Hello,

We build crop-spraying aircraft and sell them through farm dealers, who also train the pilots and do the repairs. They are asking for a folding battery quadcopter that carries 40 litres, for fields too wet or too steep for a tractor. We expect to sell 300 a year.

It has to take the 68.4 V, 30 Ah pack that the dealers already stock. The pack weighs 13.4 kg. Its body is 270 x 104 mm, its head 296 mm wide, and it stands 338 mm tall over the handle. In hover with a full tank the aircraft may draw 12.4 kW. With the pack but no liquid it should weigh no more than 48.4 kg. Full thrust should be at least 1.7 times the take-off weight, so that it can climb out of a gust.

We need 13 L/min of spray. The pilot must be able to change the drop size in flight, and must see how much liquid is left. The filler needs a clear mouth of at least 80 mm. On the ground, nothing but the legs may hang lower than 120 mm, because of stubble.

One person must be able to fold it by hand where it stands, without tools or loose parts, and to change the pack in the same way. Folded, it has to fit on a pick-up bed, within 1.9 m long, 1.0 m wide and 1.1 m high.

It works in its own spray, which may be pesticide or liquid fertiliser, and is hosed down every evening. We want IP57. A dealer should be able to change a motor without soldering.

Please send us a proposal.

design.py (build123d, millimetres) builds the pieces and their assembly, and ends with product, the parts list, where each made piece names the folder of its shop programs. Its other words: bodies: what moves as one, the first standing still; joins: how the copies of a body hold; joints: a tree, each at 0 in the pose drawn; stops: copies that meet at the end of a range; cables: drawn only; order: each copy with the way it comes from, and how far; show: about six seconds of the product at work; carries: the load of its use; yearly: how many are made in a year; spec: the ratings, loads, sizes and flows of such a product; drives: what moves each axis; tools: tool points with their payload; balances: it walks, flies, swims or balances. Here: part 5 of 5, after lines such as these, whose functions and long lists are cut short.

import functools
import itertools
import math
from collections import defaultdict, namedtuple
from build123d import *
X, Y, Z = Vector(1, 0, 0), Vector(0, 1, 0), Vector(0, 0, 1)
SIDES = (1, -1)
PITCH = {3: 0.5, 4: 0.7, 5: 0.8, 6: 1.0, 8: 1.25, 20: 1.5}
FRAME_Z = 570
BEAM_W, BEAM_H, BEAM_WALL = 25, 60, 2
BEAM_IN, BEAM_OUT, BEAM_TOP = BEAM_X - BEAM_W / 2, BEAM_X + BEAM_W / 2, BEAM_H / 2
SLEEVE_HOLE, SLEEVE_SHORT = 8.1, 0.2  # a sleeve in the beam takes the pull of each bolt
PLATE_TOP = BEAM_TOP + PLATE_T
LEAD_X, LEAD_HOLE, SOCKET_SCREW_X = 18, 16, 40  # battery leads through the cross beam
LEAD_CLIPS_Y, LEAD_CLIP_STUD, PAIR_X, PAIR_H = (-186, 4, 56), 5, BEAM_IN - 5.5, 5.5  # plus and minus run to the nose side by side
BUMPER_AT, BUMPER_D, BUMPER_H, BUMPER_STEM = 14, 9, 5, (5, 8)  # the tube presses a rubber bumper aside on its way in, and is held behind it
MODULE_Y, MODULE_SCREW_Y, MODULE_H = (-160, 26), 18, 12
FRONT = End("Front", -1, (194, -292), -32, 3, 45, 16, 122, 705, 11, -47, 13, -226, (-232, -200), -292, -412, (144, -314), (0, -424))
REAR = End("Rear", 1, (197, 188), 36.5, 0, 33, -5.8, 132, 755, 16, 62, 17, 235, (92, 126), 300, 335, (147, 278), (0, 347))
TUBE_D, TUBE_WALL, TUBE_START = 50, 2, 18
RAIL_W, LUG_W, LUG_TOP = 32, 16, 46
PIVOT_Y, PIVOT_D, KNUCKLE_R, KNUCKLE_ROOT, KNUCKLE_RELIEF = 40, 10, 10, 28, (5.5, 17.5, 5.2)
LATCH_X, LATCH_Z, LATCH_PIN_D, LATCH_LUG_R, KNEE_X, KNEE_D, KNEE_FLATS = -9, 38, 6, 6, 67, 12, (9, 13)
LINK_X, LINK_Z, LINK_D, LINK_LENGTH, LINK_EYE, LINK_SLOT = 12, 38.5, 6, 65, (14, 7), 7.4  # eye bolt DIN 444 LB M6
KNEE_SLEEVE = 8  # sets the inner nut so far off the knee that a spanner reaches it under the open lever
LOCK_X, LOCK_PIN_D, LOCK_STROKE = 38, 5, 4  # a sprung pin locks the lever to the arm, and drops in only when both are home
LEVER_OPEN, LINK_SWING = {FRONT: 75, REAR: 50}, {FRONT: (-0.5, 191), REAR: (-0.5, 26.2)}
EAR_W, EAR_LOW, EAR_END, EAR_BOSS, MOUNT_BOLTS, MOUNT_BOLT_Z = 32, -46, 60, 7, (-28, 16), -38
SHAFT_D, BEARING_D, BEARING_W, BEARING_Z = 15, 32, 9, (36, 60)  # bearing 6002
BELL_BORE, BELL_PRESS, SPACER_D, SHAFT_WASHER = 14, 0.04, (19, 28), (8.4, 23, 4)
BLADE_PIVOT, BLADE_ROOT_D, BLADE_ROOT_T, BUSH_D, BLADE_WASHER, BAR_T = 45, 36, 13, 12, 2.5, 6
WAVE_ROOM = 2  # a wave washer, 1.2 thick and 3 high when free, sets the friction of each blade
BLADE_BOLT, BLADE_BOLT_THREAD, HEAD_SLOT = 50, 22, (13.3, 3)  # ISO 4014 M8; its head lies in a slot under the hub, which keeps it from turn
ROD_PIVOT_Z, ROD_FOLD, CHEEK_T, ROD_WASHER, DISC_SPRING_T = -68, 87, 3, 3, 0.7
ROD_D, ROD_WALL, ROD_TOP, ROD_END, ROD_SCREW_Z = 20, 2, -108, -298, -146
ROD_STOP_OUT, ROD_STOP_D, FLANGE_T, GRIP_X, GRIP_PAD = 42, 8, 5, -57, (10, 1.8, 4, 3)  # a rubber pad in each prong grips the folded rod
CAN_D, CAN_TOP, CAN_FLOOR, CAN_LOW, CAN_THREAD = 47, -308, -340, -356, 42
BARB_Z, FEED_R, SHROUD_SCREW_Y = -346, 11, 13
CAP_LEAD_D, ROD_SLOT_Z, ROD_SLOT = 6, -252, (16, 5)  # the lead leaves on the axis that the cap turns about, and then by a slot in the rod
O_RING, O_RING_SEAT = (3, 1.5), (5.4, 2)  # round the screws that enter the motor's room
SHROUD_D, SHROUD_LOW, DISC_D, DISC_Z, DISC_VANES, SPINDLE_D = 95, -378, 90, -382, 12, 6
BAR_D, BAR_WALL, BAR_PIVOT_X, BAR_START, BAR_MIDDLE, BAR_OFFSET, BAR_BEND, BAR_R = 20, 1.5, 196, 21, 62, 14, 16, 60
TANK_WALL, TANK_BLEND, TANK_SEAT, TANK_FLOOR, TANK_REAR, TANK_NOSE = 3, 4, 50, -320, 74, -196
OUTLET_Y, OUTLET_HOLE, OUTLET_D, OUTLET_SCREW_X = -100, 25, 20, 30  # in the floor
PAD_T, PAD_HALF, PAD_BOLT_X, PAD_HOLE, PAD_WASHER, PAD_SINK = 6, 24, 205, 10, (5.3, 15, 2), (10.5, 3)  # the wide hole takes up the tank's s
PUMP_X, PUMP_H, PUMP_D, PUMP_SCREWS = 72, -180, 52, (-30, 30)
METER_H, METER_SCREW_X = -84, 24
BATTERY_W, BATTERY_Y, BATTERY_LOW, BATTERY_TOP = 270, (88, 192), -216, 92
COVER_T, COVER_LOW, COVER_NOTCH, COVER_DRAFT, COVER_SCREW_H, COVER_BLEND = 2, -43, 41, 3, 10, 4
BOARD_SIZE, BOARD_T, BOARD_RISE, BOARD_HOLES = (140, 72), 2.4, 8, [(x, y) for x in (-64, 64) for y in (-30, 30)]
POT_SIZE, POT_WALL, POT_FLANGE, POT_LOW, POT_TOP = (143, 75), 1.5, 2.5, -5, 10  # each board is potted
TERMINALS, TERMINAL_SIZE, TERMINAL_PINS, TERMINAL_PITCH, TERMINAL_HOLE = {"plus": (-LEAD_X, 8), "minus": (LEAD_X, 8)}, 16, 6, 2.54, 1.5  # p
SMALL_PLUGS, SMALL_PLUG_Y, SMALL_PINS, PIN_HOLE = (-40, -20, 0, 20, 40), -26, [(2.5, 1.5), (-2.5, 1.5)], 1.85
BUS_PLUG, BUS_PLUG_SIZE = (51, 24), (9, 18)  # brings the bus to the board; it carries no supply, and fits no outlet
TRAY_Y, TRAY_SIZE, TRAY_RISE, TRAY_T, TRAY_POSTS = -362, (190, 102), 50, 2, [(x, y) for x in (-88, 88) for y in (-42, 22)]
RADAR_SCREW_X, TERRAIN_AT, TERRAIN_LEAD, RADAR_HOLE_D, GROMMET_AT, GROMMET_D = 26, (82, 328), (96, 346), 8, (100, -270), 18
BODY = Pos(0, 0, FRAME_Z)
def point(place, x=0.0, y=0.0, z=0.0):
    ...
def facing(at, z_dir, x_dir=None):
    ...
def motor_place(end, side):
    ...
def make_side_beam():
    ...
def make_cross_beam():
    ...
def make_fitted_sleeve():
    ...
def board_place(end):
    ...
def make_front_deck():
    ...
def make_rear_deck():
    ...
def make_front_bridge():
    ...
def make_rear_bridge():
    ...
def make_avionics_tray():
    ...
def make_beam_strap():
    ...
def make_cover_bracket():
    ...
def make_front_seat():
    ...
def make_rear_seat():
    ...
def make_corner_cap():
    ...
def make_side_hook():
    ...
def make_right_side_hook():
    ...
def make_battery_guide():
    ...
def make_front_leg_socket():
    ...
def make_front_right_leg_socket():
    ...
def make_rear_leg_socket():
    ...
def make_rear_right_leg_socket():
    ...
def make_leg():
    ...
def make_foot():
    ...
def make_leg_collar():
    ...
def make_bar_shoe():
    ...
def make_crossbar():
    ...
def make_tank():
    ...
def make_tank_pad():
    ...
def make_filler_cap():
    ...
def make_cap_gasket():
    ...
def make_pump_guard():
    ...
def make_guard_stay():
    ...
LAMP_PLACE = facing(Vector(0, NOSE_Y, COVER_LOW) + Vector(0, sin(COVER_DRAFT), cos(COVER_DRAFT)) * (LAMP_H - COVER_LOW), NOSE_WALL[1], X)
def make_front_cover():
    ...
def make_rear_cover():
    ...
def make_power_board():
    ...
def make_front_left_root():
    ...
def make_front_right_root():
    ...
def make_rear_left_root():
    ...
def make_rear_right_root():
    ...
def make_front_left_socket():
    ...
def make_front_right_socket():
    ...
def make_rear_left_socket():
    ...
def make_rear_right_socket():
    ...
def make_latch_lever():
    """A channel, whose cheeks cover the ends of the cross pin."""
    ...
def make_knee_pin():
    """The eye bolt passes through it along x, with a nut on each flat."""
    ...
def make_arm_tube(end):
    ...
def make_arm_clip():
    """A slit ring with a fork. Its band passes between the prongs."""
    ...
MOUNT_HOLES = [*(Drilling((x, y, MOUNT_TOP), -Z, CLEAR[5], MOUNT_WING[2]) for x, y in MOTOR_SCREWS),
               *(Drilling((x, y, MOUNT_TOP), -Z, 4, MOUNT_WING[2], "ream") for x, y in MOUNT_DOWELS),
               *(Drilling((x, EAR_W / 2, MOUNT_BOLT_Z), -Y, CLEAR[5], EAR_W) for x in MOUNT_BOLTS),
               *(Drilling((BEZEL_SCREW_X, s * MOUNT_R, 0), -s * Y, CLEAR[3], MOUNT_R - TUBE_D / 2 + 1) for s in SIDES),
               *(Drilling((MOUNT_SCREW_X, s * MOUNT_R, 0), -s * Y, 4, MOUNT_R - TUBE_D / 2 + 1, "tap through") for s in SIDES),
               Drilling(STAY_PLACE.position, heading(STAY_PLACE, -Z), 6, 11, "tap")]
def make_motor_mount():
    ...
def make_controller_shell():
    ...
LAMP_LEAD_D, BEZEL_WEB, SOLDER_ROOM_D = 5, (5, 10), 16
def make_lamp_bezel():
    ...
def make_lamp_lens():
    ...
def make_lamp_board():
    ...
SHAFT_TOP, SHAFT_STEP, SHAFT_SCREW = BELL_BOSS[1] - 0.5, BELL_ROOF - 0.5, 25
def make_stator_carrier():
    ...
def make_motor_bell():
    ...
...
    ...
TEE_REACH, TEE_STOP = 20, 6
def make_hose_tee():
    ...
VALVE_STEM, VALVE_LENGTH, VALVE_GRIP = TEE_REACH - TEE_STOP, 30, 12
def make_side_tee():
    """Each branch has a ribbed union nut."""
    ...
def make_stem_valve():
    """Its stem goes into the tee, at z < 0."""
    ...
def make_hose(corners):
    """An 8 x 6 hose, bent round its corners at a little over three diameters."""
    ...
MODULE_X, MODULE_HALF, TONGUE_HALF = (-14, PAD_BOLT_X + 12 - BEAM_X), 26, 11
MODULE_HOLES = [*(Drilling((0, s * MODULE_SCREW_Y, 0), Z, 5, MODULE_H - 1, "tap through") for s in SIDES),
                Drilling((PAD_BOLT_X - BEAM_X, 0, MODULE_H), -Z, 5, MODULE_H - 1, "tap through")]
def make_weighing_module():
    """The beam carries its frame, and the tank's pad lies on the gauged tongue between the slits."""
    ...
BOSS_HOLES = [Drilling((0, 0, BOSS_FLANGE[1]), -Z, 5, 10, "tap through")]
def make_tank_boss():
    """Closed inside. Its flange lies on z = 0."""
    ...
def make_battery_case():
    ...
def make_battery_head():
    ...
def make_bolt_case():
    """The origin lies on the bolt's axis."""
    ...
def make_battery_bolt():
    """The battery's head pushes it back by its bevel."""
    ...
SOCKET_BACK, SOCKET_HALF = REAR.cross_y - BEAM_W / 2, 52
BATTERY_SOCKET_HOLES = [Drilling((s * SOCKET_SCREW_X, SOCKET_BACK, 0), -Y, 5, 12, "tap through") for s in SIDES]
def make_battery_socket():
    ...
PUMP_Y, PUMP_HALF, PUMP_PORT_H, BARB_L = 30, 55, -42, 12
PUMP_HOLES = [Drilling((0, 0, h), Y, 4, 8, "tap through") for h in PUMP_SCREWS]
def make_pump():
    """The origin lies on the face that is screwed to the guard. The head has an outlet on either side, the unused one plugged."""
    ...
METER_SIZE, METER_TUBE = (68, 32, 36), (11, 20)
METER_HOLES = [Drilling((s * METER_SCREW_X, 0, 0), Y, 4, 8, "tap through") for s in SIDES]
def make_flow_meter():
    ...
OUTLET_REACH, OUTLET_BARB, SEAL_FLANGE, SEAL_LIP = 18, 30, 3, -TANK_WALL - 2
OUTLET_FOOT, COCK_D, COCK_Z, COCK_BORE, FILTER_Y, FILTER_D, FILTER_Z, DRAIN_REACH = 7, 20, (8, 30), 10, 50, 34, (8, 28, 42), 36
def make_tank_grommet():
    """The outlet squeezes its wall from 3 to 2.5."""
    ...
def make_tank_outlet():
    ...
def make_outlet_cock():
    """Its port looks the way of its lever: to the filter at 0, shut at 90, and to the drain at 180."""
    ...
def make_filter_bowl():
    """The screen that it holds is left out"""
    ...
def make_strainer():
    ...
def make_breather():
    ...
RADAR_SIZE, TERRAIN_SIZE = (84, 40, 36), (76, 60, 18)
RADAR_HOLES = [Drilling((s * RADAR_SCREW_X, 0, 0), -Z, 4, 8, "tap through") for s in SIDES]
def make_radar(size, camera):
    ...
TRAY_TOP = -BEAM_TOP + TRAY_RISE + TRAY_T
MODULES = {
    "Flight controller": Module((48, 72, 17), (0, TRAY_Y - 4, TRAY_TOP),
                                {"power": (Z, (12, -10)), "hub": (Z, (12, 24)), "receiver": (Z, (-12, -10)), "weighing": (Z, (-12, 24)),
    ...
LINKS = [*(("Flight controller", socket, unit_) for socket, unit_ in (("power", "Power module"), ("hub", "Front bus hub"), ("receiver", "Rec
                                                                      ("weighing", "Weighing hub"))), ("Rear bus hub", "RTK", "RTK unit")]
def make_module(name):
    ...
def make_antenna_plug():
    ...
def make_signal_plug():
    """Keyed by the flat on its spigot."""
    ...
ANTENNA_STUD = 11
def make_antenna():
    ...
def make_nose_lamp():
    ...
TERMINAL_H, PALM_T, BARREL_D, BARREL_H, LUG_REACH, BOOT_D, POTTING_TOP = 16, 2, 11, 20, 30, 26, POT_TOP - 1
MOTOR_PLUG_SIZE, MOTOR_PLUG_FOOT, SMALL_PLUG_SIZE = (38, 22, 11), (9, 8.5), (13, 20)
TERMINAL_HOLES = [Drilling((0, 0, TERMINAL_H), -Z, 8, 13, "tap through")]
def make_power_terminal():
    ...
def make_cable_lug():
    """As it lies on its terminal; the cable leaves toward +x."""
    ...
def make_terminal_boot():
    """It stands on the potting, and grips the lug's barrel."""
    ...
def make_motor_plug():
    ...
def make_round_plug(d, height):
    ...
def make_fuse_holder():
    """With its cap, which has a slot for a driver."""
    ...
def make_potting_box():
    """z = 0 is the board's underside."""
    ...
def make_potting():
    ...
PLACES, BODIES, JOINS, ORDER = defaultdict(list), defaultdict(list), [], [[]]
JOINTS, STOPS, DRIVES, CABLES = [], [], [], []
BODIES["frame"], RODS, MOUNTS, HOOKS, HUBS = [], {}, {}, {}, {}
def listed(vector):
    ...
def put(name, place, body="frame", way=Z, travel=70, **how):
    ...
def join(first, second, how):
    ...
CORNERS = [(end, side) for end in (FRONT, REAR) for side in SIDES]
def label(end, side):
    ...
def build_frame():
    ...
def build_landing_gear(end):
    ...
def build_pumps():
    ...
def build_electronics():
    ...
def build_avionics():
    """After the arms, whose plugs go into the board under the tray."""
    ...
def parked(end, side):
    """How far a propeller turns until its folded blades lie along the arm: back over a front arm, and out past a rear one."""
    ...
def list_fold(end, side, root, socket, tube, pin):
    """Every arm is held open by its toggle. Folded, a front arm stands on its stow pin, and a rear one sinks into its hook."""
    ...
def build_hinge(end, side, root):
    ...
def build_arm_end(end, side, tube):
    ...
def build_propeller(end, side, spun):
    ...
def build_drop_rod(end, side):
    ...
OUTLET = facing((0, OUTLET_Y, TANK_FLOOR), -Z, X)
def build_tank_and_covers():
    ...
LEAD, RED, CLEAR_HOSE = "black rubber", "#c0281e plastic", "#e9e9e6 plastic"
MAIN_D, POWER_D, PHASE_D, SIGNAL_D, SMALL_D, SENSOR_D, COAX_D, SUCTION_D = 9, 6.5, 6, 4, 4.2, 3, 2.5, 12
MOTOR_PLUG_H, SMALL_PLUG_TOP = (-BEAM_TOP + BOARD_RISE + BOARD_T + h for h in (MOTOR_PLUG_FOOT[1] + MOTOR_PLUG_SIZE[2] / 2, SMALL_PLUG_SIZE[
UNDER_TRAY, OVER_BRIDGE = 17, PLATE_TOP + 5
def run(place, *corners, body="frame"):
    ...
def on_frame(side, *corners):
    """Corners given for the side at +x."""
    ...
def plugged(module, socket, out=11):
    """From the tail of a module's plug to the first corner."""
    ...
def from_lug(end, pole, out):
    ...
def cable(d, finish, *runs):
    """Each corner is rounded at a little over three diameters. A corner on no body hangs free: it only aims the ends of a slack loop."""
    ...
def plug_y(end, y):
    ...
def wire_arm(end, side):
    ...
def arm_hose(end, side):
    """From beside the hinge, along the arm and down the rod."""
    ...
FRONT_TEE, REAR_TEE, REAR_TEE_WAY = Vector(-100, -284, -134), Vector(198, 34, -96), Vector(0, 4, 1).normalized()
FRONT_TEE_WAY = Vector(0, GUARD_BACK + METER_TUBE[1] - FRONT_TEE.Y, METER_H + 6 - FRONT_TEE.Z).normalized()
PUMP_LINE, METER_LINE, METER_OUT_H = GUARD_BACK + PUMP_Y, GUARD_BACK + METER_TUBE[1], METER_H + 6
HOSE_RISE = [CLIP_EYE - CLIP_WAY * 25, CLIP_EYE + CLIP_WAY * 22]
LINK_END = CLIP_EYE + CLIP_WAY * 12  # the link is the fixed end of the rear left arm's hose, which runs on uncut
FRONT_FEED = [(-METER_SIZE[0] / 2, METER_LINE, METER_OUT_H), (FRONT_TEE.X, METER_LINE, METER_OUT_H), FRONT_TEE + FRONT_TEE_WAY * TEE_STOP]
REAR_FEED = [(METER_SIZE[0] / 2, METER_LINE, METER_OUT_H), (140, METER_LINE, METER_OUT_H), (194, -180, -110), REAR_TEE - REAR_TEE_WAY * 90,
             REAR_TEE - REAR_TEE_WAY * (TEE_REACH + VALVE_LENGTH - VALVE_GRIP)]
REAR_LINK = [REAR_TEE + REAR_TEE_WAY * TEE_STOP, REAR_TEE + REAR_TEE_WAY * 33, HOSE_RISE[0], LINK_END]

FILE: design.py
def lay_hoses():
    for side in SIDES:
        low, y = TANK_FLOOR - OUTLET_REACH, OUTLET_Y - FILTER_Y
        cable(SUCTION_D, CLEAR_HOSE, on_frame(side, (OUTLET_BARB, y, low), (PUMP_X, y, low), (PUMP_X, PUMP_LINE, low),
                                              (PUMP_X, PUMP_LINE, PUMP_H - PUMP_HALF - BARB_L)))
        cable(HOSE_D, CLEAR_HOSE, on_frame(side, (PUMP_X - PUMP_D / 2 - 8, PUMP_LINE, PUMP_H + PUMP_PORT_H),
                                           (METER_TUBE[0], PUMP_LINE, PUMP_H + PUMP_PORT_H),
                                           (METER_TUBE[0], METER_LINE, METER_H - METER_SIZE[2] / 2 - BARB_L)))
    front = ["Flow meter-1", put("Front feed hose", BODY, in_place="threaded"),
             put("Front tee", BODY * facing(FRONT_TEE, FRONT_TEE_WAY, X), way=-Z, travel=TEE_REACH)]
    rear = ["Flow meter-1", put("Rear feed hose", BODY, in_place="threaded"),
            put("Stem valve", BODY * facing(REAR_TEE - REAR_TEE_WAY * TEE_REACH, -REAR_TEE_WAY), way=-Z, travel=VALVE_LENGTH),
            put("Rear tee", BODY * facing(REAR_TEE, -X, REAR_TEE_WAY), way=X, travel=TEE_REACH + 2),
            put("Rear link hose", BODY, in_place="threaded")]
    for pair in (*itertools.pairwise(front), *itertools.pairwise(rear)):
        join(*pair, "press")  # the collet and O-ring of a push fitting
    join("Hose clip-1", "Rear link hose-1", "clamp")
    sag = [(136, FRONT_TEE.Y, FRONT_TEE.Z), (186, -254, -88), (228, -252, -58)]
    for side in SIDES:
        cable(HOSE_D, CLEAR_HOSE, run(BODY, FRONT_TEE + X * side * TEE_STOP), on_frame(side, *sag), arm_hose(FRONT, side))
    cable(HOSE_D, CLEAR_HOSE, on_frame(1, LINK_END, HOSE_RISE[1]), arm_hose(REAR, 1))
    gap = (TANK_REAR + BATTERY_Y[0]) / 2 - 1
    cable(HOSE_D, CLEAR_HOSE, on_frame(1, REAR_TEE - X * TEE_STOP, REAR_TEE - X * 48, (118, gap, REAR_TEE.Z)),
          on_frame(-1, (186, gap, REAR_TEE.Z), *HOSE_RISE), arm_hose(REAR, -1))


def wire_frame():
    socket_y, (gx, gy) = (BATTERY_Y[1] + 3 + SOCKET_BACK) / 2, GROMMET_AT
    for pole, finish, s, out, nose in (("plus", RED, -1, 15, [(90, -255, -3)]), ("minus", LEAD, 1, 30.7, [])):
        cable(MAIN_D, finish, from_lug(REAR, pole, plug_y(REAR, TERMINALS[pole][1] + LUG_REACH) - SOCKET_BACK))
        h, apart = s * PAIR_H, s * 20.5  # they part only round the rear arm's leads
        cable(MAIN_D, finish, from_lug(FRONT, pole, out),
              on_frame(-1, *nose, (135, -246, h), (PAIR_X, -208, h), (PAIR_X, 90, h), (PAIR_X, 150, apart), (131, socket_y, apart), (76, socket_y, h),
                       (SOCKET_HALF, socket_y, h)))
    for side in SIDES:
        y = plug_y(FRONT, SMALL_PLUG_Y)
        cable(SMALL_D, LEAD, on_frame(side, (SMALL_PLUGS[-1], y, SMALL_PLUG_TOP), (SMALL_PLUGS[-1], y, UNDER_TRAY - 1), (gx + 2.5, gy - 1, 8),
                                      (gx + 2.5, gy - 1, -48), (84, -251, -68), (84, -251, -96), (80, -244, PUMP_H + PUMP_HALF)))
        for k, y in enumerate(MODULE_Y):
            x, row, hub = BEAM_IN - 9 * k, -266 + 5 * k, plugged("Weighing hub", (side, k), 36 + 5 * k)
            cable(SENSOR_D, LEAD, hub, on_frame(side, (side * hub[0][1].X + 26, row, OVER_BRIDGE), (118, row, OVER_BRIDGE), (x, -220 + 12 * k, OVER_BRIDGE),
                                                *([(x, y - 70, OVER_BRIDGE)] if k else []), (BEAM_IN + 1, y - 38, OVER_BRIDGE),
                                                (BEAM_IN + 1, y - MODULE_HALF, OVER_BRIDGE)))
        stud = PLATE_TOP - ANTENNA_STUD
        port = plugged("Flight controller", "antenna", 60) if side > 0 else plugged("Receiver", "antenna")
        cable(COAX_D, LEAD, port, on_frame(side, (110, port[0][1].Y, 14), (*FRONT.horn, 12), (*FRONT.horn, stud)))
        port = plugged("RTK unit", ("antenna", side), 14)
        cable(COAX_D, LEAD, port, on_frame(side, (side * port[0][1].X, 314, 52), (84, 314, 52), (148, 314, 12), (*REAR.horn, 12), (*REAR.horn, stud)))
    for module, socket, other in LINKS:
        lower = MODULES[module].size[2] - MODULES[other].size[2]
        cable(SIGNAL_D, LEAD, plugged(module, socket, 13.5), plugged(other, "link", 13.5 + lower)[::-1])
    y, (x, face, _) = plug_y(FRONT, SMALL_PLUG_Y), Vector(MODULES["Power module"].at) - Y * MODULES["Power module"].size[1] / 2
    cable(SMALL_D, LEAD, on_frame(1, (x, face, TRAY_TOP + 7), (x, face - 15, TRAY_TOP + 7), (x, face - 15, 0), (x, -384, 3), (0, y - 24, UNDER_TRAY),
                                  (0, y, UNDER_TRAY), (0, y, SMALL_PLUG_TOP)))
    for end, port, way_down in ((FRONT, plugged("Front bus hub", "board", 10), [(BUS_PLUG[0], plug_y(FRONT, BUS_PLUG[1]), TRAY_TOP + 7)]),
                                (REAR, plugged("Rear bus hub", "board", 13.5), [(17, 277.5, 16), (-BUS_PLUG[0], plug_y(REAR, BUS_PLUG[1]), 16)])):
        cable(SIGNAL_D, LEAD, port, on_frame(1, *way_down), run(BODY * board_place(end), (*BUS_PLUG, BOARD_T + BUS_PLUG_SIZE[1])))
    cable(SIGNAL_D, LEAD, plugged("Front bus hub", "trunk"),
          on_frame(1, (112, -254, 6), (135, -246, -PAIR_H), (PAIR_X, -208, -PAIR_H), (PAIR_X, 90, -PAIR_H), (PAIR_X, 146, -20), (126, 206, -20),
                   (126, 256, -20), (92, 270, 4)), plugged("Rear bus hub", "trunk", 18)[::-1])
    cable(SENSOR_D, LEAD, plugged("Rear bus hub", "battery", 32),
          on_frame(1, (100, 268, 43), (128, 262, 12), (128, socket_y, 12), (SOCKET_HALF, socket_y, 12)))
    cable(SENSOR_D, LEAD, plugged("Front bus hub", "meter", 12),
          on_frame(1, (gx - 3, gy + 2, 4), (gx - 3, gy + 2, -46), (28, -249, -48), (28, -249, METER_H + METER_SIZE[2] / 2)))
    cable(SENSOR_D, LEAD, plugged("Flight controller", "radar", 12), on_frame(1, (*FRONT.radar_lead, -PLATE_TOP)))
    loop = [(14, -424, -8), (14, -360, -8), (52, -360, -8), (52, -422, -8), (52, -422, 20)]  # under the tray: the cover lifts 200 with its lamp plugged in
    cable(SENSOR_D, LEAD, plugged("Flight controller", "lamp", 12), on_frame(-1, *loop), run(BODY * LAMP_PLACE, (-28, 0, -33), (-28, 0, -COVER_T - 10)))
    cable(SENSOR_D, LEAD, plugged("Rear bus hub", "radar", 40), on_frame(1, (*REAR.radar_lead, 30), (*REAR.radar_lead, -PLATE_TOP)))
    cable(SENSOR_D, LEAD, plugged("Rear bus hub", "terrain", 16), on_frame(1, (90, 290, 43), (*TERRAIN_LEAD, 24), (*TERRAIN_LEAD, -PLATE_TOP)))


ROOTS, HINGES = build_frame(), {}
build_landing_gear(FRONT)
build_landing_gear(REAR)
build_pumps()
build_electronics()
for corner in CORNERS:
    HINGES[corner] = build_hinge(*corner, ROOTS[corner])
    build_arm_end(*corner, HINGES[corner][1])
    build_drop_rod(*corner)
for corner in CORNERS:
    list_fold(*corner, ROOTS[corner], *HINGES[corner])
for corner in CORNERS:
    wire_arm(*corner)
build_avionics()
wire_frame()
build_tank_and_covers()
lay_hoses()
for corner, hub_place in HUBS.items():
    build_propeller(*corner, hub_place)


def copies(name, piece):
    return [place * piece for place in PLACES[name]]


if __name__ == "__main__":
    assembly = Compound(children=[
        *copies("Side beam", make_side_beam()),  # Side beam
        *copies("Front deck", make_front_deck()),  # Front deck
        *copies("Cross beam", make_cross_beam()),  # Cross beam
        *copies("Rear deck", make_rear_deck()),  # Rear deck
        *copies("Lead clip", make_lead_clip()),  # Lead clip
        *copies("Battery socket", make_battery_socket()),  # Battery socket
        *copies("Screw M5x12", make_cap_screw(5, 12)),  # Screw M5x12
        *copies("Lead bush", make_cable_bush(MAIN_D + 0.5, LEAD_HOLE + 0.6, BEAM_W)),  # Lead bush
        *copies("Front leg socket", make_front_leg_socket()),  # Front leg socket
        *copies("Front right leg socket", make_front_right_leg_socket()),  # Front right leg socket
        *copies("Dowel 4x10", make_dowel(4, 10)),  # Dowel 4x10
        *copies("Button screw M8x12", make_button_screw(8, 12)),  # Button screw M8x12
        *copies("Front seat", make_front_seat()),  # Front seat
        *copies("Dowel 5x8", make_dowel(5, 8)),  # Dowel 5x8
        *copies("Front left root", make_front_left_root()),  # Front left root
        *copies("Front right root", make_front_right_root()),  # Front right root
        *copies("Rear left root", make_rear_left_root()),  # Rear left root
        *copies("Rear right root", make_rear_right_root()),  # Rear right root
        *copies("Rear leg socket", make_rear_leg_socket()),  # Rear leg socket
        *copies("Rear right leg socket", make_rear_right_leg_socket()),  # Rear right leg socket
        *copies("Rear seat", make_rear_seat()),  # Rear seat
        *copies("Side hook", make_side_hook()),  # Side hook
        *copies("Right side hook", make_right_side_hook()),  # Right side hook
        *copies("Beam sleeve", make_ring(5.3, 8, BEAM_H - SLEEVE_SHORT)),  # Beam sleeve
        *copies("Front bridge", make_front_bridge()),  # Front bridge
        *copies("Fitted sleeve", make_fitted_sleeve()),  # Fitted sleeve
        *copies("Large washer M6", make_ring(6.4, 18, WASHER_T)),  # Large washer M6
        *copies("Screw M5x75", make_cap_screw(5, 75)),  # Screw M5x75
        *copies("Locknut M5", make_locknut(5)),  # Locknut M5
        *copies("Rear bridge", make_rear_bridge()),  # Rear bridge
        *copies("Beam strap", make_beam_strap()),  # Beam strap
        *copies("Button screw M4x10", make_button_screw(4, 10)),  # Button screw M4x10
        *copies("Locknut M4", make_locknut(4)),  # Locknut M4
        *copies("Battery guide", make_battery_guide()),  # Battery guide
        *copies("Bolt case", make_bolt_case()),  # Bolt case
        *copies("Battery bolt", make_battery_bolt()),  # Battery bolt
        *copies("Screw M5x90", make_cap_screw(5, 90)),  # Screw M5x90
        *copies("Screw M6x80", make_cap_screw(6, 80)),  # Screw M6x80
        *copies("Locknut M6", make_locknut(6)),  # Locknut M6
        *copies("Corner cap", make_corner_cap()),  # Corner cap
        *copies("Screw M6x85", make_cap_screw(6, 85)),  # Screw M6x85
        *copies("Screw M6x90", make_cap_screw(6, 90)),  # Screw M6x90
        *copies("Weighing module", make_weighing_module()),  # Weighing module
        *copies("Washer M5", make_ring(5.3, 10, 1)),  # Washer M5
        *copies("Screw M5x70", make_cap_screw(5, 70)),  # Screw M5x70
        *copies("Leg", make_leg()),  # Leg
        *copies("Screw M5x55", make_cap_screw(5, 55)),  # Screw M5x55
        *copies("Leg collar", make_leg_collar()),  # Leg collar
        *copies("Foot", make_foot()),  # Foot
        *copies("Crossbar", make_crossbar()),  # Crossbar
        *copies("Bar shoe", make_bar_shoe()),  # Bar shoe
        *copies("Screw M4x35", make_cap_screw(4, 35)),  # Screw M4x35
        *copies("Screw M5x30", make_cap_screw(5, 30)),  # Screw M5x30
        *copies("Pump guard", make_pump_guard()),  # Pump guard
        *copies("Pump", make_pump()),  # Pump
        *copies("Button screw M4x8", make_button_screw(4, 8)),  # Button screw M4x8
        *copies("Flow meter", make_flow_meter()),  # Flow meter
        *copies("Button screw M4x12", make_button_screw(4, 12)),  # Button screw M4x12
        *copies("Bar sleeve", make_ring(4.3, 6, BAR_D)),  # Bar sleeve
        *copies("Guard stay", make_guard_stay()),  # Guard stay
        *copies("Button screw M4x30", make_button_screw(4, 30)),  # Button screw M4x30
        *copies("Grommet", make_grommet()),  # Grommet

        *copies("Front radar", make_radar(RADAR_SIZE, True)),  # Front radar
        *copies("Cover bracket", make_cover_bracket()),  # Cover bracket
        *copies("Button screw M3x6", make_button_screw(3, 6)),  # Button screw M3x6
        *copies("Clinch nut", make_clinch_nut()),  # Clinch nut
        *copies("Antenna", make_antenna()),  # Antenna
        *copies("Board spacer", make_ring(3.2, 6, BOARD_RISE + POT_LOW)),  # Board spacer
        *copies("Power board", make_power_board()),  # Power board
        *copies("Power terminal", make_power_terminal()),  # Power terminal
        *copies("Motor plug", make_motor_plug()),  # Motor plug
        *copies("Small plug", make_round_plug(*SMALL_PLUG_SIZE)),  # Small plug
        *copies("Bus plug", make_round_plug(*BUS_PLUG_SIZE)),  # Bus plug
        *copies("Fuse holder", make_fuse_holder()),  # Fuse holder
        *copies("Potting box", make_potting_box()),  # Potting box
        *copies("Potting", make_potting()),  # Potting
        *copies("Cable lug", make_cable_lug()),  # Cable lug
        *copies("Terminal boot", make_terminal_boot()),  # Terminal boot
        *copies("Screw M3x8", make_cap_screw(3, 8)),  # Screw M3x8
        *copies("Rear radar", make_radar(RADAR_SIZE, True)),  # Rear radar
        *copies("Terrain radar", make_radar(TERRAIN_SIZE, False)),  # Terrain radar
        *copies("Tray post", make_tray_post()),  # Tray post
        *copies("Avionics tray", make_avionics_tray()),  # Avionics tray
        *copies("Flight controller", make_module("Flight controller")),  # Flight controller
        *copies("Power module", make_module("Power module")),  # Power module
        *copies("Receiver", make_module("Receiver")),  # Receiver
        *copies("Weighing hub", make_module("Weighing hub")),  # Weighing hub
        *copies("Front bus hub", make_module("Front bus hub")),  # Front bus hub
        *copies("RTK unit", make_module("RTK unit")),  # RTK unit
        *copies("Rear bus hub", make_module("Rear bus hub")),  # Rear bus hub
        *copies("Signal plug", make_signal_plug()),  # Signal plug
        *copies("Antenna plug", make_antenna_plug()),  # Antenna plug
        *copies("Pivot bush", make_pivot_bush()),  # Pivot bush
        *copies("Locknut M8", make_locknut(8)),  # Locknut M8
        *copies("Hinge liner", make_hinge_liner()),  # Hinge liner
        *copies("Front left socket", make_front_left_socket()),  # Front left socket
        *copies("Front right socket", make_front_right_socket()),  # Front right socket
        *copies("Shoulder screw 10", make_shoulder_screw(PIVOT_D)),  # Shoulder screw 10
        *copies("Shim 6", make_ring(LATCH_PIN_D, 12, SHIM_T)),  # Shim 6
        *copies("Eye bolt", make_eye_bolt()),  # Eye bolt
        *copies("Dowel 6x16", make_dowel(LINK_D, LUG_W)),  # Dowel 6x16
        *copies("Nut M6", make_nut(6, NUT_H)),  # Nut M6
        *copies("Thin nut M6", make_nut(6, THIN_NUT_H)),  # Thin nut M6
        *copies("Knee sleeve", make_ring(6.4, 10, KNEE_SLEEVE)),  # Knee sleeve
        *copies("Knee pin", make_knee_pin()),  # Knee pin
        *copies("Latch lever", make_latch_lever()),  # Latch lever
        *copies("Lock body", make_lock_body()),  # Lock body
        *copies("Lock pin", make_lock_pin()),  # Lock pin
        *copies("Washer M6", make_ring(6.4, 12, WASHER_T)),  # Washer M6
        *copies("Shoulder screw 6", make_shoulder_screw(LATCH_PIN_D)),  # Shoulder screw 6
        *copies("Front arm tube", make_arm_tube(FRONT)),  # Front arm tube
        *copies("Window trim", make_window_trim()),  # Window trim
        *copies("Speed controller", make_speed_controller()),  # Speed controller
        *copies("Phase plug", make_phase_plug()),  # Phase plug
        *copies("Controller shell", make_controller_shell()),  # Controller shell
        *copies("Screw M4x16", make_cap_screw(4, 16)),  # Screw M4x16
        *copies("Motor mount", make_motor_mount()),  # Motor mount
        *copies("Lamp bezel", make_lamp_bezel()),  # Lamp bezel
        *copies("Button screw M3x8", make_button_screw(3, 8)),  # Button screw M3x8
        *copies("Lamp seal", make_ring(SENSOR_D, LAMP_LEAD_D + 0.4, BEZEL_WEB[1] - BEZEL_WEB[0])),  # Lamp seal
        *copies("Lamp board", make_lamp_board()),  # Lamp board
        *copies("Lamp lens", make_lamp_lens()),  # Lamp lens
        *copies("Arm tie", make_tie(TUBE_D)),  # Arm tie
        *copies("Rod cheek", make_rod_cheek()),  # Rod cheek
        *copies("Hose clip", make_hose_clip()),  # Hose clip
        *copies("Screw M5x45", make_cap_screw(5, 45)),  # Screw M5x45
        *copies("Screw M5x50", make_cap_screw(5, 50)),  # Screw M5x50
        *copies("Stop sleeve", make_ring(5.3, ROD_STOP_D, EAR_W)),  # Stop sleeve
        *copies("Atomizer can", make_atomizer_can()),  # Atomizer can
        *copies("Atomizer motor", make_atomizer_motor()),  # Atomizer motor
        *copies("Atomizer spindle", make_atomizer_spindle()),  # Atomizer spindle
        *copies("Shaft seal", make_ring(SPINDLE_D, 12, 4)),  # Shaft seal
        *copies("O-ring", make_o_ring(*O_RING)),  # O-ring
        *copies("Disc shroud", make_disc_shroud()),  # Disc shroud
        *copies("Screw M3x25", make_cap_screw(3, 25)),  # Screw M3x25
        *copies("Spray disc", make_spray_disc()),  # Spray disc
        *copies("Drip valve", make_drip_valve()),  # Drip valve
        *copies("Lead seal", make_ring(SMALL_D, CAP_LEAD_D + 0.4, 7)),  # Lead seal
        *copies("Atomizer cap", make_atomizer_cap()),  # Atomizer cap
        *copies("Drop rod", make_drop_rod()),  # Drop rod
        *copies("Rod knuckle", make_rod_knuckle()),  # Rod knuckle
        *copies("Rod tie", make_tie(ROD_D)),  # Rod tie
        *copies("Rod washer", make_ring(6.4, 18, ROD_WASHER)),  # Rod washer
        *copies("Screw M6x50", make_cap_screw(6, 50)),  # Screw M6x50
        *copies("Disc spring", make_ring(6.2, 12.5, DISC_SPRING_T)),  # Disc spring
        *copies("Rod stay", make_rod_stay()),  # Rod stay
        *copies("Arm clip", make_arm_clip()),  # Arm clip
        *copies("Hook bumper", make_bumper(BUMPER_D, BUMPER_H, *BUMPER_STEM)),  # Hook bumper
        *copies("Rod pad", make_bumper(*GRIP_PAD)),  # Rod pad
        *copies("Clip plunger", make_clip_plunger()),  # Clip plunger
        *copies("Clip pin", make_clip_pin()),  # Clip pin
        *copies("Clip band", make_clip_band()),  # Clip band
        *copies("Rear left socket", make_rear_left_socket()),  # Rear left socket
        *copies("Rear right socket", make_rear_right_socket()),  # Rear right socket
        *copies("Rear arm tube", make_arm_tube(REAR)),  # Rear arm tube
        *copies("Stator carrier", make_stator_carrier()),  # Stator carrier
        *copies("Bearing outer ring", make_ring(21, BEARING_D, BEARING_W)),  # Bearing outer ring
        *copies("Bearing inner ring", make_ring(SHAFT_D, 20.4, BEARING_W)),  # Bearing inner ring
        *copies("Long spacer", make_long_spacer()),  # Long spacer
        *copies("Motor shaft", make_motor_shaft()),  # Motor shaft
        *copies("Screw M5x16", make_cap_screw(5, 16)),  # Screw M5x16
        *copies("Phase bush", make_phase_bush()),  # Phase bush
        *copies("Stator", make_stator()),  # Stator
        *copies("Short spacer", make_short_spacer()),  # Short spacer
        *copies("Motor bell", make_motor_bell()),  # Motor bell
        *copies("Magnet ring", make_magnet_ring()),  # Magnet ring
        *copies("Shaft washer", make_ring(*SHAFT_WASHER)),  # Shaft washer
        *copies("Screw M8x25", make_cap_screw(8, SHAFT_SCREW)),  # Screw M8x25
        *copies("Button screw M6x16", make_button_screw(6, 16)),  # Button screw M6x16
        *copies("Tank", make_tank()),  # Tank
        *copies("Tank boss", make_tank_boss()),  # Tank boss
        *copies("Tank pad", make_tank_pad()),  # Tank pad
        *copies("Button screw M5x12", make_button_screw(5, 12)),  # Button screw M5x12
        *copies("Thick washer M5", make_ring(*PAD_WASHER)),  # Thick washer M5
        *copies("Tank grommet", make_tank_grommet()),  # Tank grommet
        *copies("Tank outlet", make_tank_outlet()),  # Tank outlet
        *copies("Outlet cock", make_outlet_cock()),  # Outlet cock
        *copies("Filter bowl", make_filter_bowl()),  # Filter bowl
        *copies("Strainer", make_strainer()),  # Strainer
        *copies("Filler cap", make_filler_cap()),  # Filler cap
        *copies("Cap gasket", make_cap_gasket()),  # Cap gasket
        *copies("Breather", make_breather()),  # Breather
        *copies("Front cover", make_front_cover()),  # Front cover
        *copies("Nose lamp", make_nose_lamp()),  # Nose lamp
        *copies("Rear cover", make_rear_cover()),  # Rear cover
        *copies("Battery case", make_battery_case()),  # Battery case
        *copies("Battery head", make_battery_head()),  # Battery head
        *copies("Hub base", make_hub_base()),  # Hub base
        *copies("Screw M6x16", make_cap_screw(6, 16)),  # Screw M6x16
        *copies("Blade bush", make_blade_bush()),  # Blade bush
        *copies("Blade washer", make_ring(13, 24, BLADE_WASHER)),  # Blade washer
        *copies("Wave washer", make_ring(13, 24, WAVE_ROOM)),  # Wave washer
        *copies("Clockwise blade", make_clockwise_blade()),  # Clockwise blade
        *copies("Hub bar", make_hub_bar()),  # Hub bar
        *copies("Washer M8", make_ring(8.4, 16, WASHER_T)),  # Washer M8
        *copies("Blade bolt", make_hexagon_bolt(8, BLADE_BOLT)),  # Blade bolt
        *copies("Blade nut", make_locknut(8)),  # Blade nut
        *copies("Anticlockwise blade", make_anticlockwise_blade()),  # Anticlockwise blade
        *copies("Front feed hose", make_hose(FRONT_FEED)),  # Front feed hose
        *copies("Front tee", make_hose_tee()),  # Front tee
        *copies("Rear feed hose", make_hose(REAR_FEED)),  # Rear feed hose
        *copies("Stem valve", make_stem_valve()),  # Stem valve
        *copies("Rear tee", make_side_tee()),  # Rear tee
        *copies("Rear link hose", make_hose(REAR_LINK)),  # Rear link hose
        *copies("Lead plug", make_lead_plug()),  # Lead plug
        *copies("Plug tie", make_tie(ROD_D, PLUG_D)),  # Plug tie
    ])

BLACK, PAINT, SILVER, YELLOW, CARBON = "#17181a anodised aluminium", "#17181a paint", "aluminium", "#ffe60a plastic", "#2b2c2f plastic"
MADE = {
    ("aluminium 6063-T6", BLACK): ["Side beam", "Cross beam", "Leg", "Crossbar"],
    ("aluminium 7075-T6", BLACK): ["Front deck", "Rear deck", "Front bridge", "Rear bridge", "Rod cheek", "Guard stay", "Hub base", "Hub bar",
                                   "Latch lever", "Rod stay", "Fitted sleeve"],
    ("aluminium 6061-T6", BLACK): ["Front seat", "Rear seat", "Corner cap", "Front leg socket", "Front right leg socket", "Rear leg socket",
                                   "Rear right leg socket", "Leg collar",
                                   *(f"{label(*corner).capitalize()} {half}" for corner in CORNERS for half in ("root", "socket")),
                                   "Motor mount", "Lamp bezel", "Tank pad",
                                   "Stator carrier", "Motor bell", "Rod knuckle", "Atomizer cap"],
    ("aluminium 6061-T6", SILVER): ["Bar shoe", "Atomizer can"],
    ("aluminium 5052-H32", BLACK): ["Beam strap", "Cover bracket", "Avionics tray"],
    ("aluminium 5052-H32", PAINT): ["Pump guard"],
    ("alloy steel 42CrMo4", "nickel"): ["Motor shaft", "Blade bush"],
    ("stainless steel 303", "stainless steel"): ["Long spacer", "Short spacer", "Knee pin"],
    ("acetal (POM)", "black plastic"): ["Side hook", "Right side hook", "Battery guide", "Arm clip"],
    ("PA6-GF30", "black plastic"): ["Controller shell", "Disc shroud", "Spray disc"],
    ("PC", "clear"): ["Lamp lens"],
    ("PP", "black plastic"): ["Filler cap"],
    ("HDPE", "#f4f4f4 plastic"): ["Tank"],
    ("ASA", YELLOW): ["Front cover", "Rear cover"],
    ("rubber EPDM", "black rubber"): ["Foot"],
    ("rubber FKM", "black rubber"): ["Cap gasket"],
    ("FR4", "green plastic"): ["Power board"],
    ("FR4", "white plastic"): ["Lamp board"]}


def thread(male, d, pitch, start, end):
    return {"male": male, "d": d, "pitch": pitch, "from": listed(Vector(start)), "to": listed(Vector(end))}


def tapped(holes):
    return [thread(False, h.d, PITCH[h.d], h.at, Vector(h.at) + Vector(h.along).normalized() * h.depth) for h in holes if h.how.startswith("tap")]


THREADS = {"Rod stay": [thread(True, 6, 1, (0, 0, -2), (0, 0, -9))], "Motor mount": tapped(MOUNT_HOLES),
           "Atomizer cap": [thread(True, CAN_THREAD, 1, (0, 0, CAN_TOP - 2), (0, 0, CAN_TOP - 7))],
           "Atomizer can": [thread(False, CAN_THREAD, 1, (0, 0, CAN_TOP), (0, 0, CAN_TOP - 9)), *tapped(CAN_HOLES)]}
STANDARDS = {"Screw": "ISO4762", "Button screw": "ISO7380", "Nut": "ISO4032", "Thin nut": "ISO4035", "Locknut": "ISO10511",
             "Dowel": "ISO2338", "Washer": "ISO7089"}


def unit(name, finish, material, grams, threads=None):
    return {"bought": name, "finish": finish, "material": material, "grams": grams, **({"threads": threads} if threads else {})}


def shoulder_unit(d, grams):
    thread_d, length, shoulder = SHOULDER_SCREW[d][3:]
    return unit(f"shoulder screw ISO 7379 {d} x {shoulder}, class 12.9, zinc flake", "zinc steel", "alloy steel", grams,
                [thread(True, thread_d, PITCH[thread_d], (0, 0, -shoulder), (0, 0, -shoulder - length))])


BATTERY = "smart lithium battery 18S 30 Ah 68.4 V with protection, thermistor, fuse and switch"
ARM_LOCK = "spring-loaded indexing plunger M8, pin 5, with rest position"
CLIP_LOCK = "spring-loaded latch pin M8 with lever, pin 5, stroke 20"
OUTLET_UNIT = "sprayer tank outlet 20 with three-way valve, drain barb, 50 mesh bowl filter and two barbs for 12 mm hose"
BATTERY_LOCK = "spring-loaded latch bolt 8 with bevel, flange and rest position"
MOTOR = "frameless outrunner motor 122 x 22, 36 slots and 42 magnets, 60 rpm/V, 68 V 3100 W, 9700 W peak"
SPINNER = "brushless atomizer motor with driver, 36 to 80 V 150 W, 300 W peak, 16000 rpm"
BOUGHT = {
    "Front arm tube": unit("carbon fibre tube 50 x 46, ground to +0 / -0.1, 717 long", CARBON, "carbon fibre", 333),
    "Rear arm tube": unit("carbon fibre tube 50 x 46, ground to +0 / -0.1, 755 long", CARBON, "carbon fibre", 353),
    "Drop rod": unit("carbon fibre tube 20 x 16, 190 long", CARBON, "carbon fibre", 33),
    "Clockwise blade": unit("folding carbon propeller blade 52 x 22, clockwise", "#48494c plastic", "carbon fibre", 230),
    "Anticlockwise blade": unit("folding carbon propeller blade 52 x 22, anticlockwise", "#48494c plastic", "carbon fibre", 230),
    "Stator": unit(MOTOR, "copper", "electrical steel and copper", 950),
    "Magnet ring": unit(MOTOR, "steel", "steel and neodymium", 290),
    "Speed controller": unit("potted FOC speed controller 18S 80 V 200 A with bullet sockets and 12 V lamp output", BLACK, "aluminium", 400, tapped(ESC_HOLES)),
    "Atomizer motor": unit(SPINNER, "steel", "steel", 150, tapped(SPINNER_HOLES)),
    "Atomizer spindle": unit(SPINNER, "steel", "stainless steel", 14, [thread(True, 4, 0.7, (0, 0, DISC_Z + 0.3), (0, 0, DISC_Z - 6))]),
    "Shaft seal": unit("rotary shaft seal 6 x 12 x 4", "black rubber", "rubber FKM", 1),
    "Drip valve": unit("anti-drip check valve, opens at 0.35 bar, swivel elbow M6 to 8 mm hose", "stainless steel", "stainless steel", 16,
                       [thread(True, 6, 1, (0, 0, 0), (-5.5, 0, 0))]),
    "O-ring": {"bought": "ORING 3x1.5", "material": "rubber FKM"},
    "Lead seal": unit("silicone lead seal 4 x 6 x 7", "black rubber", "silicone", 0.2),
    "Shoulder screw 6": shoulder_unit(LATCH_PIN_D, 11), "Shoulder screw 10": shoulder_unit(PIVOT_D, 50),
    "Shim 6": unit("shim ring DIN 988 6 x 12 x 1.2", "stainless steel", "stainless steel", 0.8),
    "Eye bolt": unit("eye bolt DIN 444 LB M6 x 65, threaded to the eye", "stainless steel", "stainless steel", 17,
                     [thread(True, LINK_D, PITCH[LINK_D], (LINK_EYE[0] - 2, 0, 0), (LINK_LENGTH, 0, 0))]),
    "Knee sleeve": unit("spacer sleeve 6.4 x 10 x 8", "stainless steel", "stainless steel", 3),
    "Blade bolt": unit("hexagon bolt with plain shank ISO 4014 M8 x 50, class 10.9, zinc flake", "zinc steel", "alloy steel", 24,
                       [thread(True, 8, PITCH[8], (0, 0, BLADE_BOLT_THREAD - BLADE_BOLT), (0, 0, -BLADE_BOLT))]),
    "Blade nut": {"bought": "ISO10511 M8", "finish": "zinc steel", "material": "alloy steel, class 10, zinc flake"},
    "Rod pad": unit("push-in rubber bumper 10 x 1.8, stem for a 4 mm hole, 60 Shore A", "black rubber", "rubber EPDM", 0.2),
    "Hook bumper": unit("push-in rubber bumper 9 x 5, stem for a 5 mm hole, 60 Shore A", "black rubber", "rubber EPDM", 0.5),
    "Window trim": unit("rubber edge trim for a 2 mm wall, ring 155 long", "black rubber", "rubber EPDM", 2),
    "Lamp seal": unit("silicone lead seal 3 x 5 x 5", "black rubber", "silicone", 0.1),
    "Phase plug": unit("gold-plated bullet plug 5.5 mm in a sealing sleeve, 70 A, 150 A peak", "black plastic", "brass", 5),
    "Fuse holder": unit("upright board holder with sealed screw cap, IP67, and its 5 x 20 ceramic cartridge T 6.3 A, breaking 1500 A at 150 V DC",
                        "black plastic", "PBT-GF30", 6),
    "Bus plug": unit("keyed round plug and board socket 8 mm, 3 poles, IP67", "black plastic", "PA6", 3),
    "Antenna plug": unit("snap-on coaxial plug, IP67", "brass", "brass", 2),
    "Disc spring": unit("disc spring DIN 2093 A 12.5 x 6.2 x 0.7, 1.0 high when free", "stainless steel", "stainless spring steel 301", 0.5),
    "Wave washer": unit("wave spring washer DIN 137 B 12, 13 x 24 x 1.2, 3 high when free", "stainless steel", "stainless spring steel 301", 3),
    "Beam sleeve": unit("spacer sleeve 5.3 x 8 x 59.8", SILVER, "aluminium", 4.5),
    "Bar sleeve": unit("spacer sleeve 4.3 x 6 x 20", SILVER, "aluminium", 0.7),
    "Lead plug": unit("waterproof in-line plug with screw terminals, 4 poles, 5 A", "black plastic", "PA6", 8),
    "Front tee": unit("push-fit tee 8 mm", "white plastic", "acetal (POM)", 12),
    "Rear tee": unit("tee 8 mm with union nuts", "black plastic", "acetal (POM)", 16),
    "Stem valve": unit("push-fit check valve 8 mm with stem", "#1e78c8 plastic", "acetal (POM)", 5),
    "Arm tie": unit("cable tie 4 x 200", "black plastic", "PA6", 1),
    "Rod tie": unit("cable tie 4 x 100", "white plastic", "PA6", 1),
    "Plug tie": unit("cable tie 4 x 100, black", "black plastic", "PA6", 1),
    "Hose clip": unit("rubber-lined stainless P-clip DIN 3016 for 8 mm hose, band 12", "stainless steel", "stainless steel", 4),
    "Lead clip": unit("push-in twin cable clip 2 x 9 for a 5 mm hole", "black plastic", "PA6", 1.5),
    "Hinge liner": unit("nylon cable protection bush 38 x 44 x 12", "black plastic", "PA6", 4),
    "Lock body": unit(ARM_LOCK, "blackened steel", "stainless steel", 5, [thread(True, 8, PITCH[8], (0, 0, 0), (0, 0, -LOCK_THREAD))]),
    "Lock pin": unit(ARM_LOCK, "blackened steel", "stainless steel", 4),
    "Clip plunger": unit(CLIP_LOCK, "stainless steel", "stainless steel", 7, [thread(True, 8, PITCH[8], (0, 0, 0), (0, 0, -CLIP_THREAD))]),
    "Clip pin": unit(CLIP_LOCK, "blackened steel", "stainless steel", 12),
    "Bolt case": unit(BATTERY_LOCK, BLACK, "aluminium", 28), "Battery bolt": unit(BATTERY_LOCK, "stainless steel", "stainless steel", 13),
    "Thick washer M5": unit("thick washer DIN 7349 5.3 x 15 x 2", "stainless steel", "stainless steel", 2.4),
    "Large washer M6": unit("large washer ISO 7093 M6", "stainless steel", "stainless steel", 3),
    "Tank boss": unit("spin-weld boss 14 with blind M5 insert", "#f4f4f4 plastic", "HDPE", 4, tapped(BOSS_HOLES)),
    "Front feed hose": unit("polyurethane hose 8 x 6, white, 120 long", CLEAR_HOSE, "TPU", 3),
    "Rear feed hose": unit("polyurethane hose 8 x 6, black, 360 long", LEAD, "TPU", 10),
    "Rear link hose": unit("polyurethane hose 8 x 6, black, 100 long", LEAD, "TPU", 3),
    "Clip band": {**unit("hose clip 50 to 60, band 9 x 0.7", "stainless steel", "stainless steel", 16), "flexible": True},
    "Pivot bush": unit("flanged bronze bush 10 x 12 x 12, flange 16 x 1", "bronze", "phosphor bronze", 4.5),
    "Stop sleeve": unit("spacer sleeve 5.3 x 8 x 32", BLACK, "aluminium", 3),
    "Shaft washer": unit("hardened washer DIN 6340 8.4 x 23 x 4, zinc flake", "zinc steel", "alloy steel", 11),
    "Screw M8x25": {"bought": "ISO4762 M8x25", "finish": "zinc steel", "material": "alloy steel, class 10.9, zinc flake"},
    "Bearing outer ring": {"bought": "BEARING 6002"}, "Bearing inner ring": {"bought": "BEARING 6002"},  # sealed, clearance C3
    "Blade washer": {"bought": "NYLON M12", "finish": "black plastic"}, "Clinch nut": {"bought": "CLINCH M4"},
    "Rod washer": unit("nylon friction washer 6.4 x 18 x 3", "black plastic", "PA6", 0.8),
    "Battery case": unit(BATTERY, "#dcdcda plastic", "cased pouch cells", 12400),
    "Battery head": unit(BATTERY, "black plastic", "PC-ABS", 1000),
    "Battery socket": unit("floating battery blade socket 400 A, 600 A peak, with data pins and potted leads", "black plastic", "PBT-GF30", 190,
                           tapped(BATTERY_SOCKET_HOLES)),
    "Weighing module": unit("strain-gauge weighing module 50 kg, IP67", BLACK, "aluminium", 110, tapped(MODULE_HOLES)),
    "Pump": unit("self-priming brushless diaphragm pump 8 L/min, 3.5 bar, 18S 68 V 60 W, IP67", "black plastic", "PP", 340, tapped(PUMP_HOLES)),
    "Flow meter": unit("ultrasonic flow meter, two tubes, 12 V", "black plastic", "PP", 90, tapped(METER_HOLES)),
    "Tank outlet": unit(OUTLET_UNIT, "black plastic", "PP", 32), "Outlet cock": unit(OUTLET_UNIT, "black plastic", "PP", 8),
    "Filter bowl": unit(OUTLET_UNIT, "black plastic", "PP", 10),
    "Tank grommet": unit("tank grommet for a 20 spigot in a 25 hole", "black rubber", "rubber FKM", 6),
    "Strainer": unit("filler strainer basket 94", "white plastic", "PP", 25),
    "Breather": unit("tank breather valve 10", "black rubber", "rubber FKM", 3),
    "Front radar": unit("obstacle radar with camera, 12 V 4 W", "black plastic", "PC", 130, tapped(RADAR_HOLES)),
    "Rear radar": unit("obstacle radar with camera and lamp, 12 V 4 W", "black plastic", "PC", 130, tapped(RADAR_HOLES)),
    "Terrain radar": unit("terrain radar, 12 V 2 W", "black plastic", "PC", 90, tapped(RADAR_HOLES)),
    "Nose lamp": unit("sealed LED light bar 12 V 3 W", "white plastic", "PC", 18),
    "Antenna": unit("helical antenna with M6 stud", "black plastic", "ABS", 20, [thread(True, 6, 1, (0, 0, 0), (0, 0, -ANTENNA_STUD))]),
    "Flight controller": unit("agricultural flight controller, 12 V 5 W, IP67", "dark grey paint", "aluminium", 90),
    "Power module": unit("potted power module 80 V to 12 V 5 A with its supply lead, IP67", "dark grey paint", "aluminium", 45),
    "Receiver": unit("radio and video receiver, 12 V 3 W, IP67", "dark grey paint", "aluminium", 30),
    "Weighing hub": unit("potted weighing hub, 4 channels, 12 V, IP67", "black plastic", "ABS", 25),
    "Front bus hub": unit("potted CAN hub, 5 ports, 12 V, IP67", "black plastic", "ABS", 25),
    "Rear bus hub": unit("potted CAN hub, 8 ports, 12 V, IP67", "black plastic", "ABS", 30),
    "RTK unit": unit("RTK receiver with mobile data link, 12 V 2 W, IP67", "dark grey paint", "aluminium", 45),
    "Signal plug": unit("keyed push-pull plug 7 mm for 12 V and signals, IP67", "black plastic", "PA6", 1),
    "Power terminal": unit("press-fit board terminal M8, 36 pins on a 2.54 grid, 350 A", "tin", "brass", 28, tapped(TERMINAL_HOLES)),
    "Cable lug": unit("tubular cable lug M8 for 16 mm2", "tin", "copper", 9),
    "Terminal boot": unit("silicone terminal boot for an M8 lug", "black rubber", "silicone", 4),
    "Motor plug": unit("keyed right-angle power plug and board socket, 70 A, 150 A peak, IP67", "#f0b418 plastic", "PA6", 18),
    "Small plug": unit("keyed round plug and board socket, 2 + 2 poles, 10 A, IP67", "black plastic", "PA6", 4),
    "Potting box": unit("flanged potting box 146 x 78 x 15", "black plastic", "ABS", 32),
    "Potting": unit("soft polyurethane potting compound, heat-conducting", "black rubber", "polyurethane rubber", 140),
    "Board spacer": unit("nylon spacer 3.2 x 6 x 3", "white plastic", "PA6", 0.1),
    "Tray post": unit("hexagon standoff M4 x 50, tapped at both ends", SILVER, "aluminium", 5,
                      [thread(False, 4, 0.7, (0, 0, 0), (0, 0, 10)), thread(False, 4, 0.7, (0, 0, TRAY_RISE), (0, 0, TRAY_RISE - 10))]),
    "Lead bush": unit("rubber cable bush 9.5 x 16 x 25", "black rubber", "rubber EPDM", 2),
    "Phase bush": unit("oval silicone cable bush 27 x 10 for three 6 mm leads", "black rubber", "silicone", 3),
    "Grommet": unit("rubber grommet 18 x 14 for a 3 mm plate", "black rubber", "rubber EPDM", 1)}


def piece_entry(name):
    for (material, finish), names in MADE.items():
        if name in names:
            return {"folder": name.lower().replace(" ", "_"), "material": material, "finish": finish,
                    **({"threads": THREADS[name]} if name in THREADS else {})}
    kind, _, size = name.rpartition(" ")
    return BOUGHT.get(name) or {"bought": f"{STANDARDS[kind]} {size}", "finish": "stainless steel", "material": "stainless steel A2"}


def each(joint, value):
    return {f"{label(*corner)} {joint}": value for corner in CORNERS}


def pair(end, joint, value):
    return {f"{label(end, side)} {joint}": value for side in SIDES}


def each_blade(first, second):
    return {**each("blade 1 fold", first), **each("blade 2 fold", second)}


product = {
    "name": "Folding 40-litre crop-spraying quadcopter",
    "yearly": 300,
    "pieces": {name: piece_entry(name) for name in PLACES},
    "bodies": BODIES, "joins": JOINS, "joints": JOINTS, "stops": STOPS, "drives": DRIVES,
    "order": ORDER[0],

    # Rails: the battery gives 68.4 V, 180 A in hover and 520 A for seconds, through its own fuse and switch, to a 600 A socket. That feeds
    #   each power board by a pair of 16 mm2 silicone leads of its own: 90 A in hover and 260 A for seconds, on 350 A terminals. The power
    #   module makes 12 V 5 A from a fused outlet of the front board, for the flight controller and both bus hubs. Each speed controller
    #   makes 12 V 0.2 A for its lamp.
    # Propeller motors, 42 A in hover (222 N, 2040 rpm, 11.8 N m) and 125 A for seconds (430 N, 2830 rpm, 22.8 N m): a 200 A speed controller
    #   each, fed by two 8 mm2 silicone leads from a 150 A plug, and plugged to its winding's three 8 mm2 tails. The front right one is
    #   commanded by a lead from the flight controller, the others from a bus hub.
    # Atomizers, 2.2 A and 4.4 A peak, and pumps, 1 A: drivers of their own, each on a four-core lead (supply and bus) from a fused outlet.
    #   A dead short on such a lead draws 1.3 kA at most; the outlet's 6.3 A cartridge breaks 1.5 kA, and is changed under its screw cap.
    # Front radar and nose lamp: a lead each from the flight controller. Flow meter, rear and terrain radar: a lead each from a bus hub.
    # Bus: flight controller, front hub, trunk, rear hub. From each hub a lead with bus cores only goes to its power board's bus plug, and so to
    #   the atomizers and pumps on that board; another goes from the rear hub to the battery's data pins.
    # Weighing modules: a lead each to the weighing hub.
    # Antennas: coaxial leads to receiver, flight controller and RTK unit.
    # No brakes and no encoders. The pilot stops the drives by radio, and the battery's switch cuts them off.
    "cables": CABLES,
    "tools": [{"on": "Tank-1", "at": [0, -60, FRAME_Z - 50], "payload_kg": 40}],
    "carries": [{"on": ["Tank-1"], "newtons": 400}],
    "balances": True,
    "show": [{"light": True, "seconds": 0.3},
             {"move": {**{f"{label(*corner)} propeller": 1440 + parked(*corner) for corner in CORNERS}, **each("atomizer", 3600)}, "seconds": 2.7,
              "steady": True},
             {"move": {**each("lock", LOCK_STROKE), **pair(FRONT, "stow lock", LOCK_STROKE), **each("rod fold", ROD_FOLD), **each_blade(90, -90)},
              "seconds": 0.7},
             {"move": {f"{label(end, side)} catch": LEVER_OPEN[end] for end, side in CORNERS}, "seconds": 0.3},
             {"move": pair(FRONT, "fold", FRONT.fold), "seconds": 1},
             {"move": {**pair(FRONT, "stow lock", 0), **pair(REAR, "fold", REAR.fold)}, "seconds": 1},
             {"light": False, "seconds": 0.6},
             {"move": {**pair(FRONT, "stow lock", LOCK_STROKE), **pair(REAR, "fold", 0)}, "seconds": 0.8},
             {"move": pair(FRONT, "fold", 0), "seconds": 0.8},
             {"move": each("catch", 0), "seconds": 0.3},
             {"move": {**each("lock", 0), **pair(FRONT, "stow lock", 0), **each("rod fold", 0), **each_blade(0, 0)}, "seconds": 0.7}],
    "spec": {"grams": 48400, "volts": 68.4, "watts": 12400,
             "ip": 57,  # the covers shed spray and drain; under them the boards are potted, the terminals booted, and units and plugs sealed
             "loads": [{"on": f"Hub base-{k}", "newtons": 430, "way": [0, 0, 1]} for k in range(1, len(CORNERS) + 1)],
             "flows": [*({"of": "water", "bar": 0.1, "in": listed(point(BODY, 0, -60, 0)), "out": listed(point(BODY * OUTLET, x, y, OUTLET_REACH)),
                          "open": {"outlet valve": angle}, "shut": {"outlet valve": 90}, "bore": 7}
                         for x, y, angle in ((OUTLET_BARB - 2, FILTER_Y, 0), (0, 2 - DRAIN_REACH, 180))),
                       *({"of": "water", "bar": 1.5, "in": listed(point(motor_place(*corner), CAN_R + BARB_OUT, 0, BARB_Z + BARB_UP - 2)),
                          "out": listed(point(motor_place(*corner), FEED_R, 0, CAN_LOW - 1)), "bore": 3} for corner in CORNERS)]}}
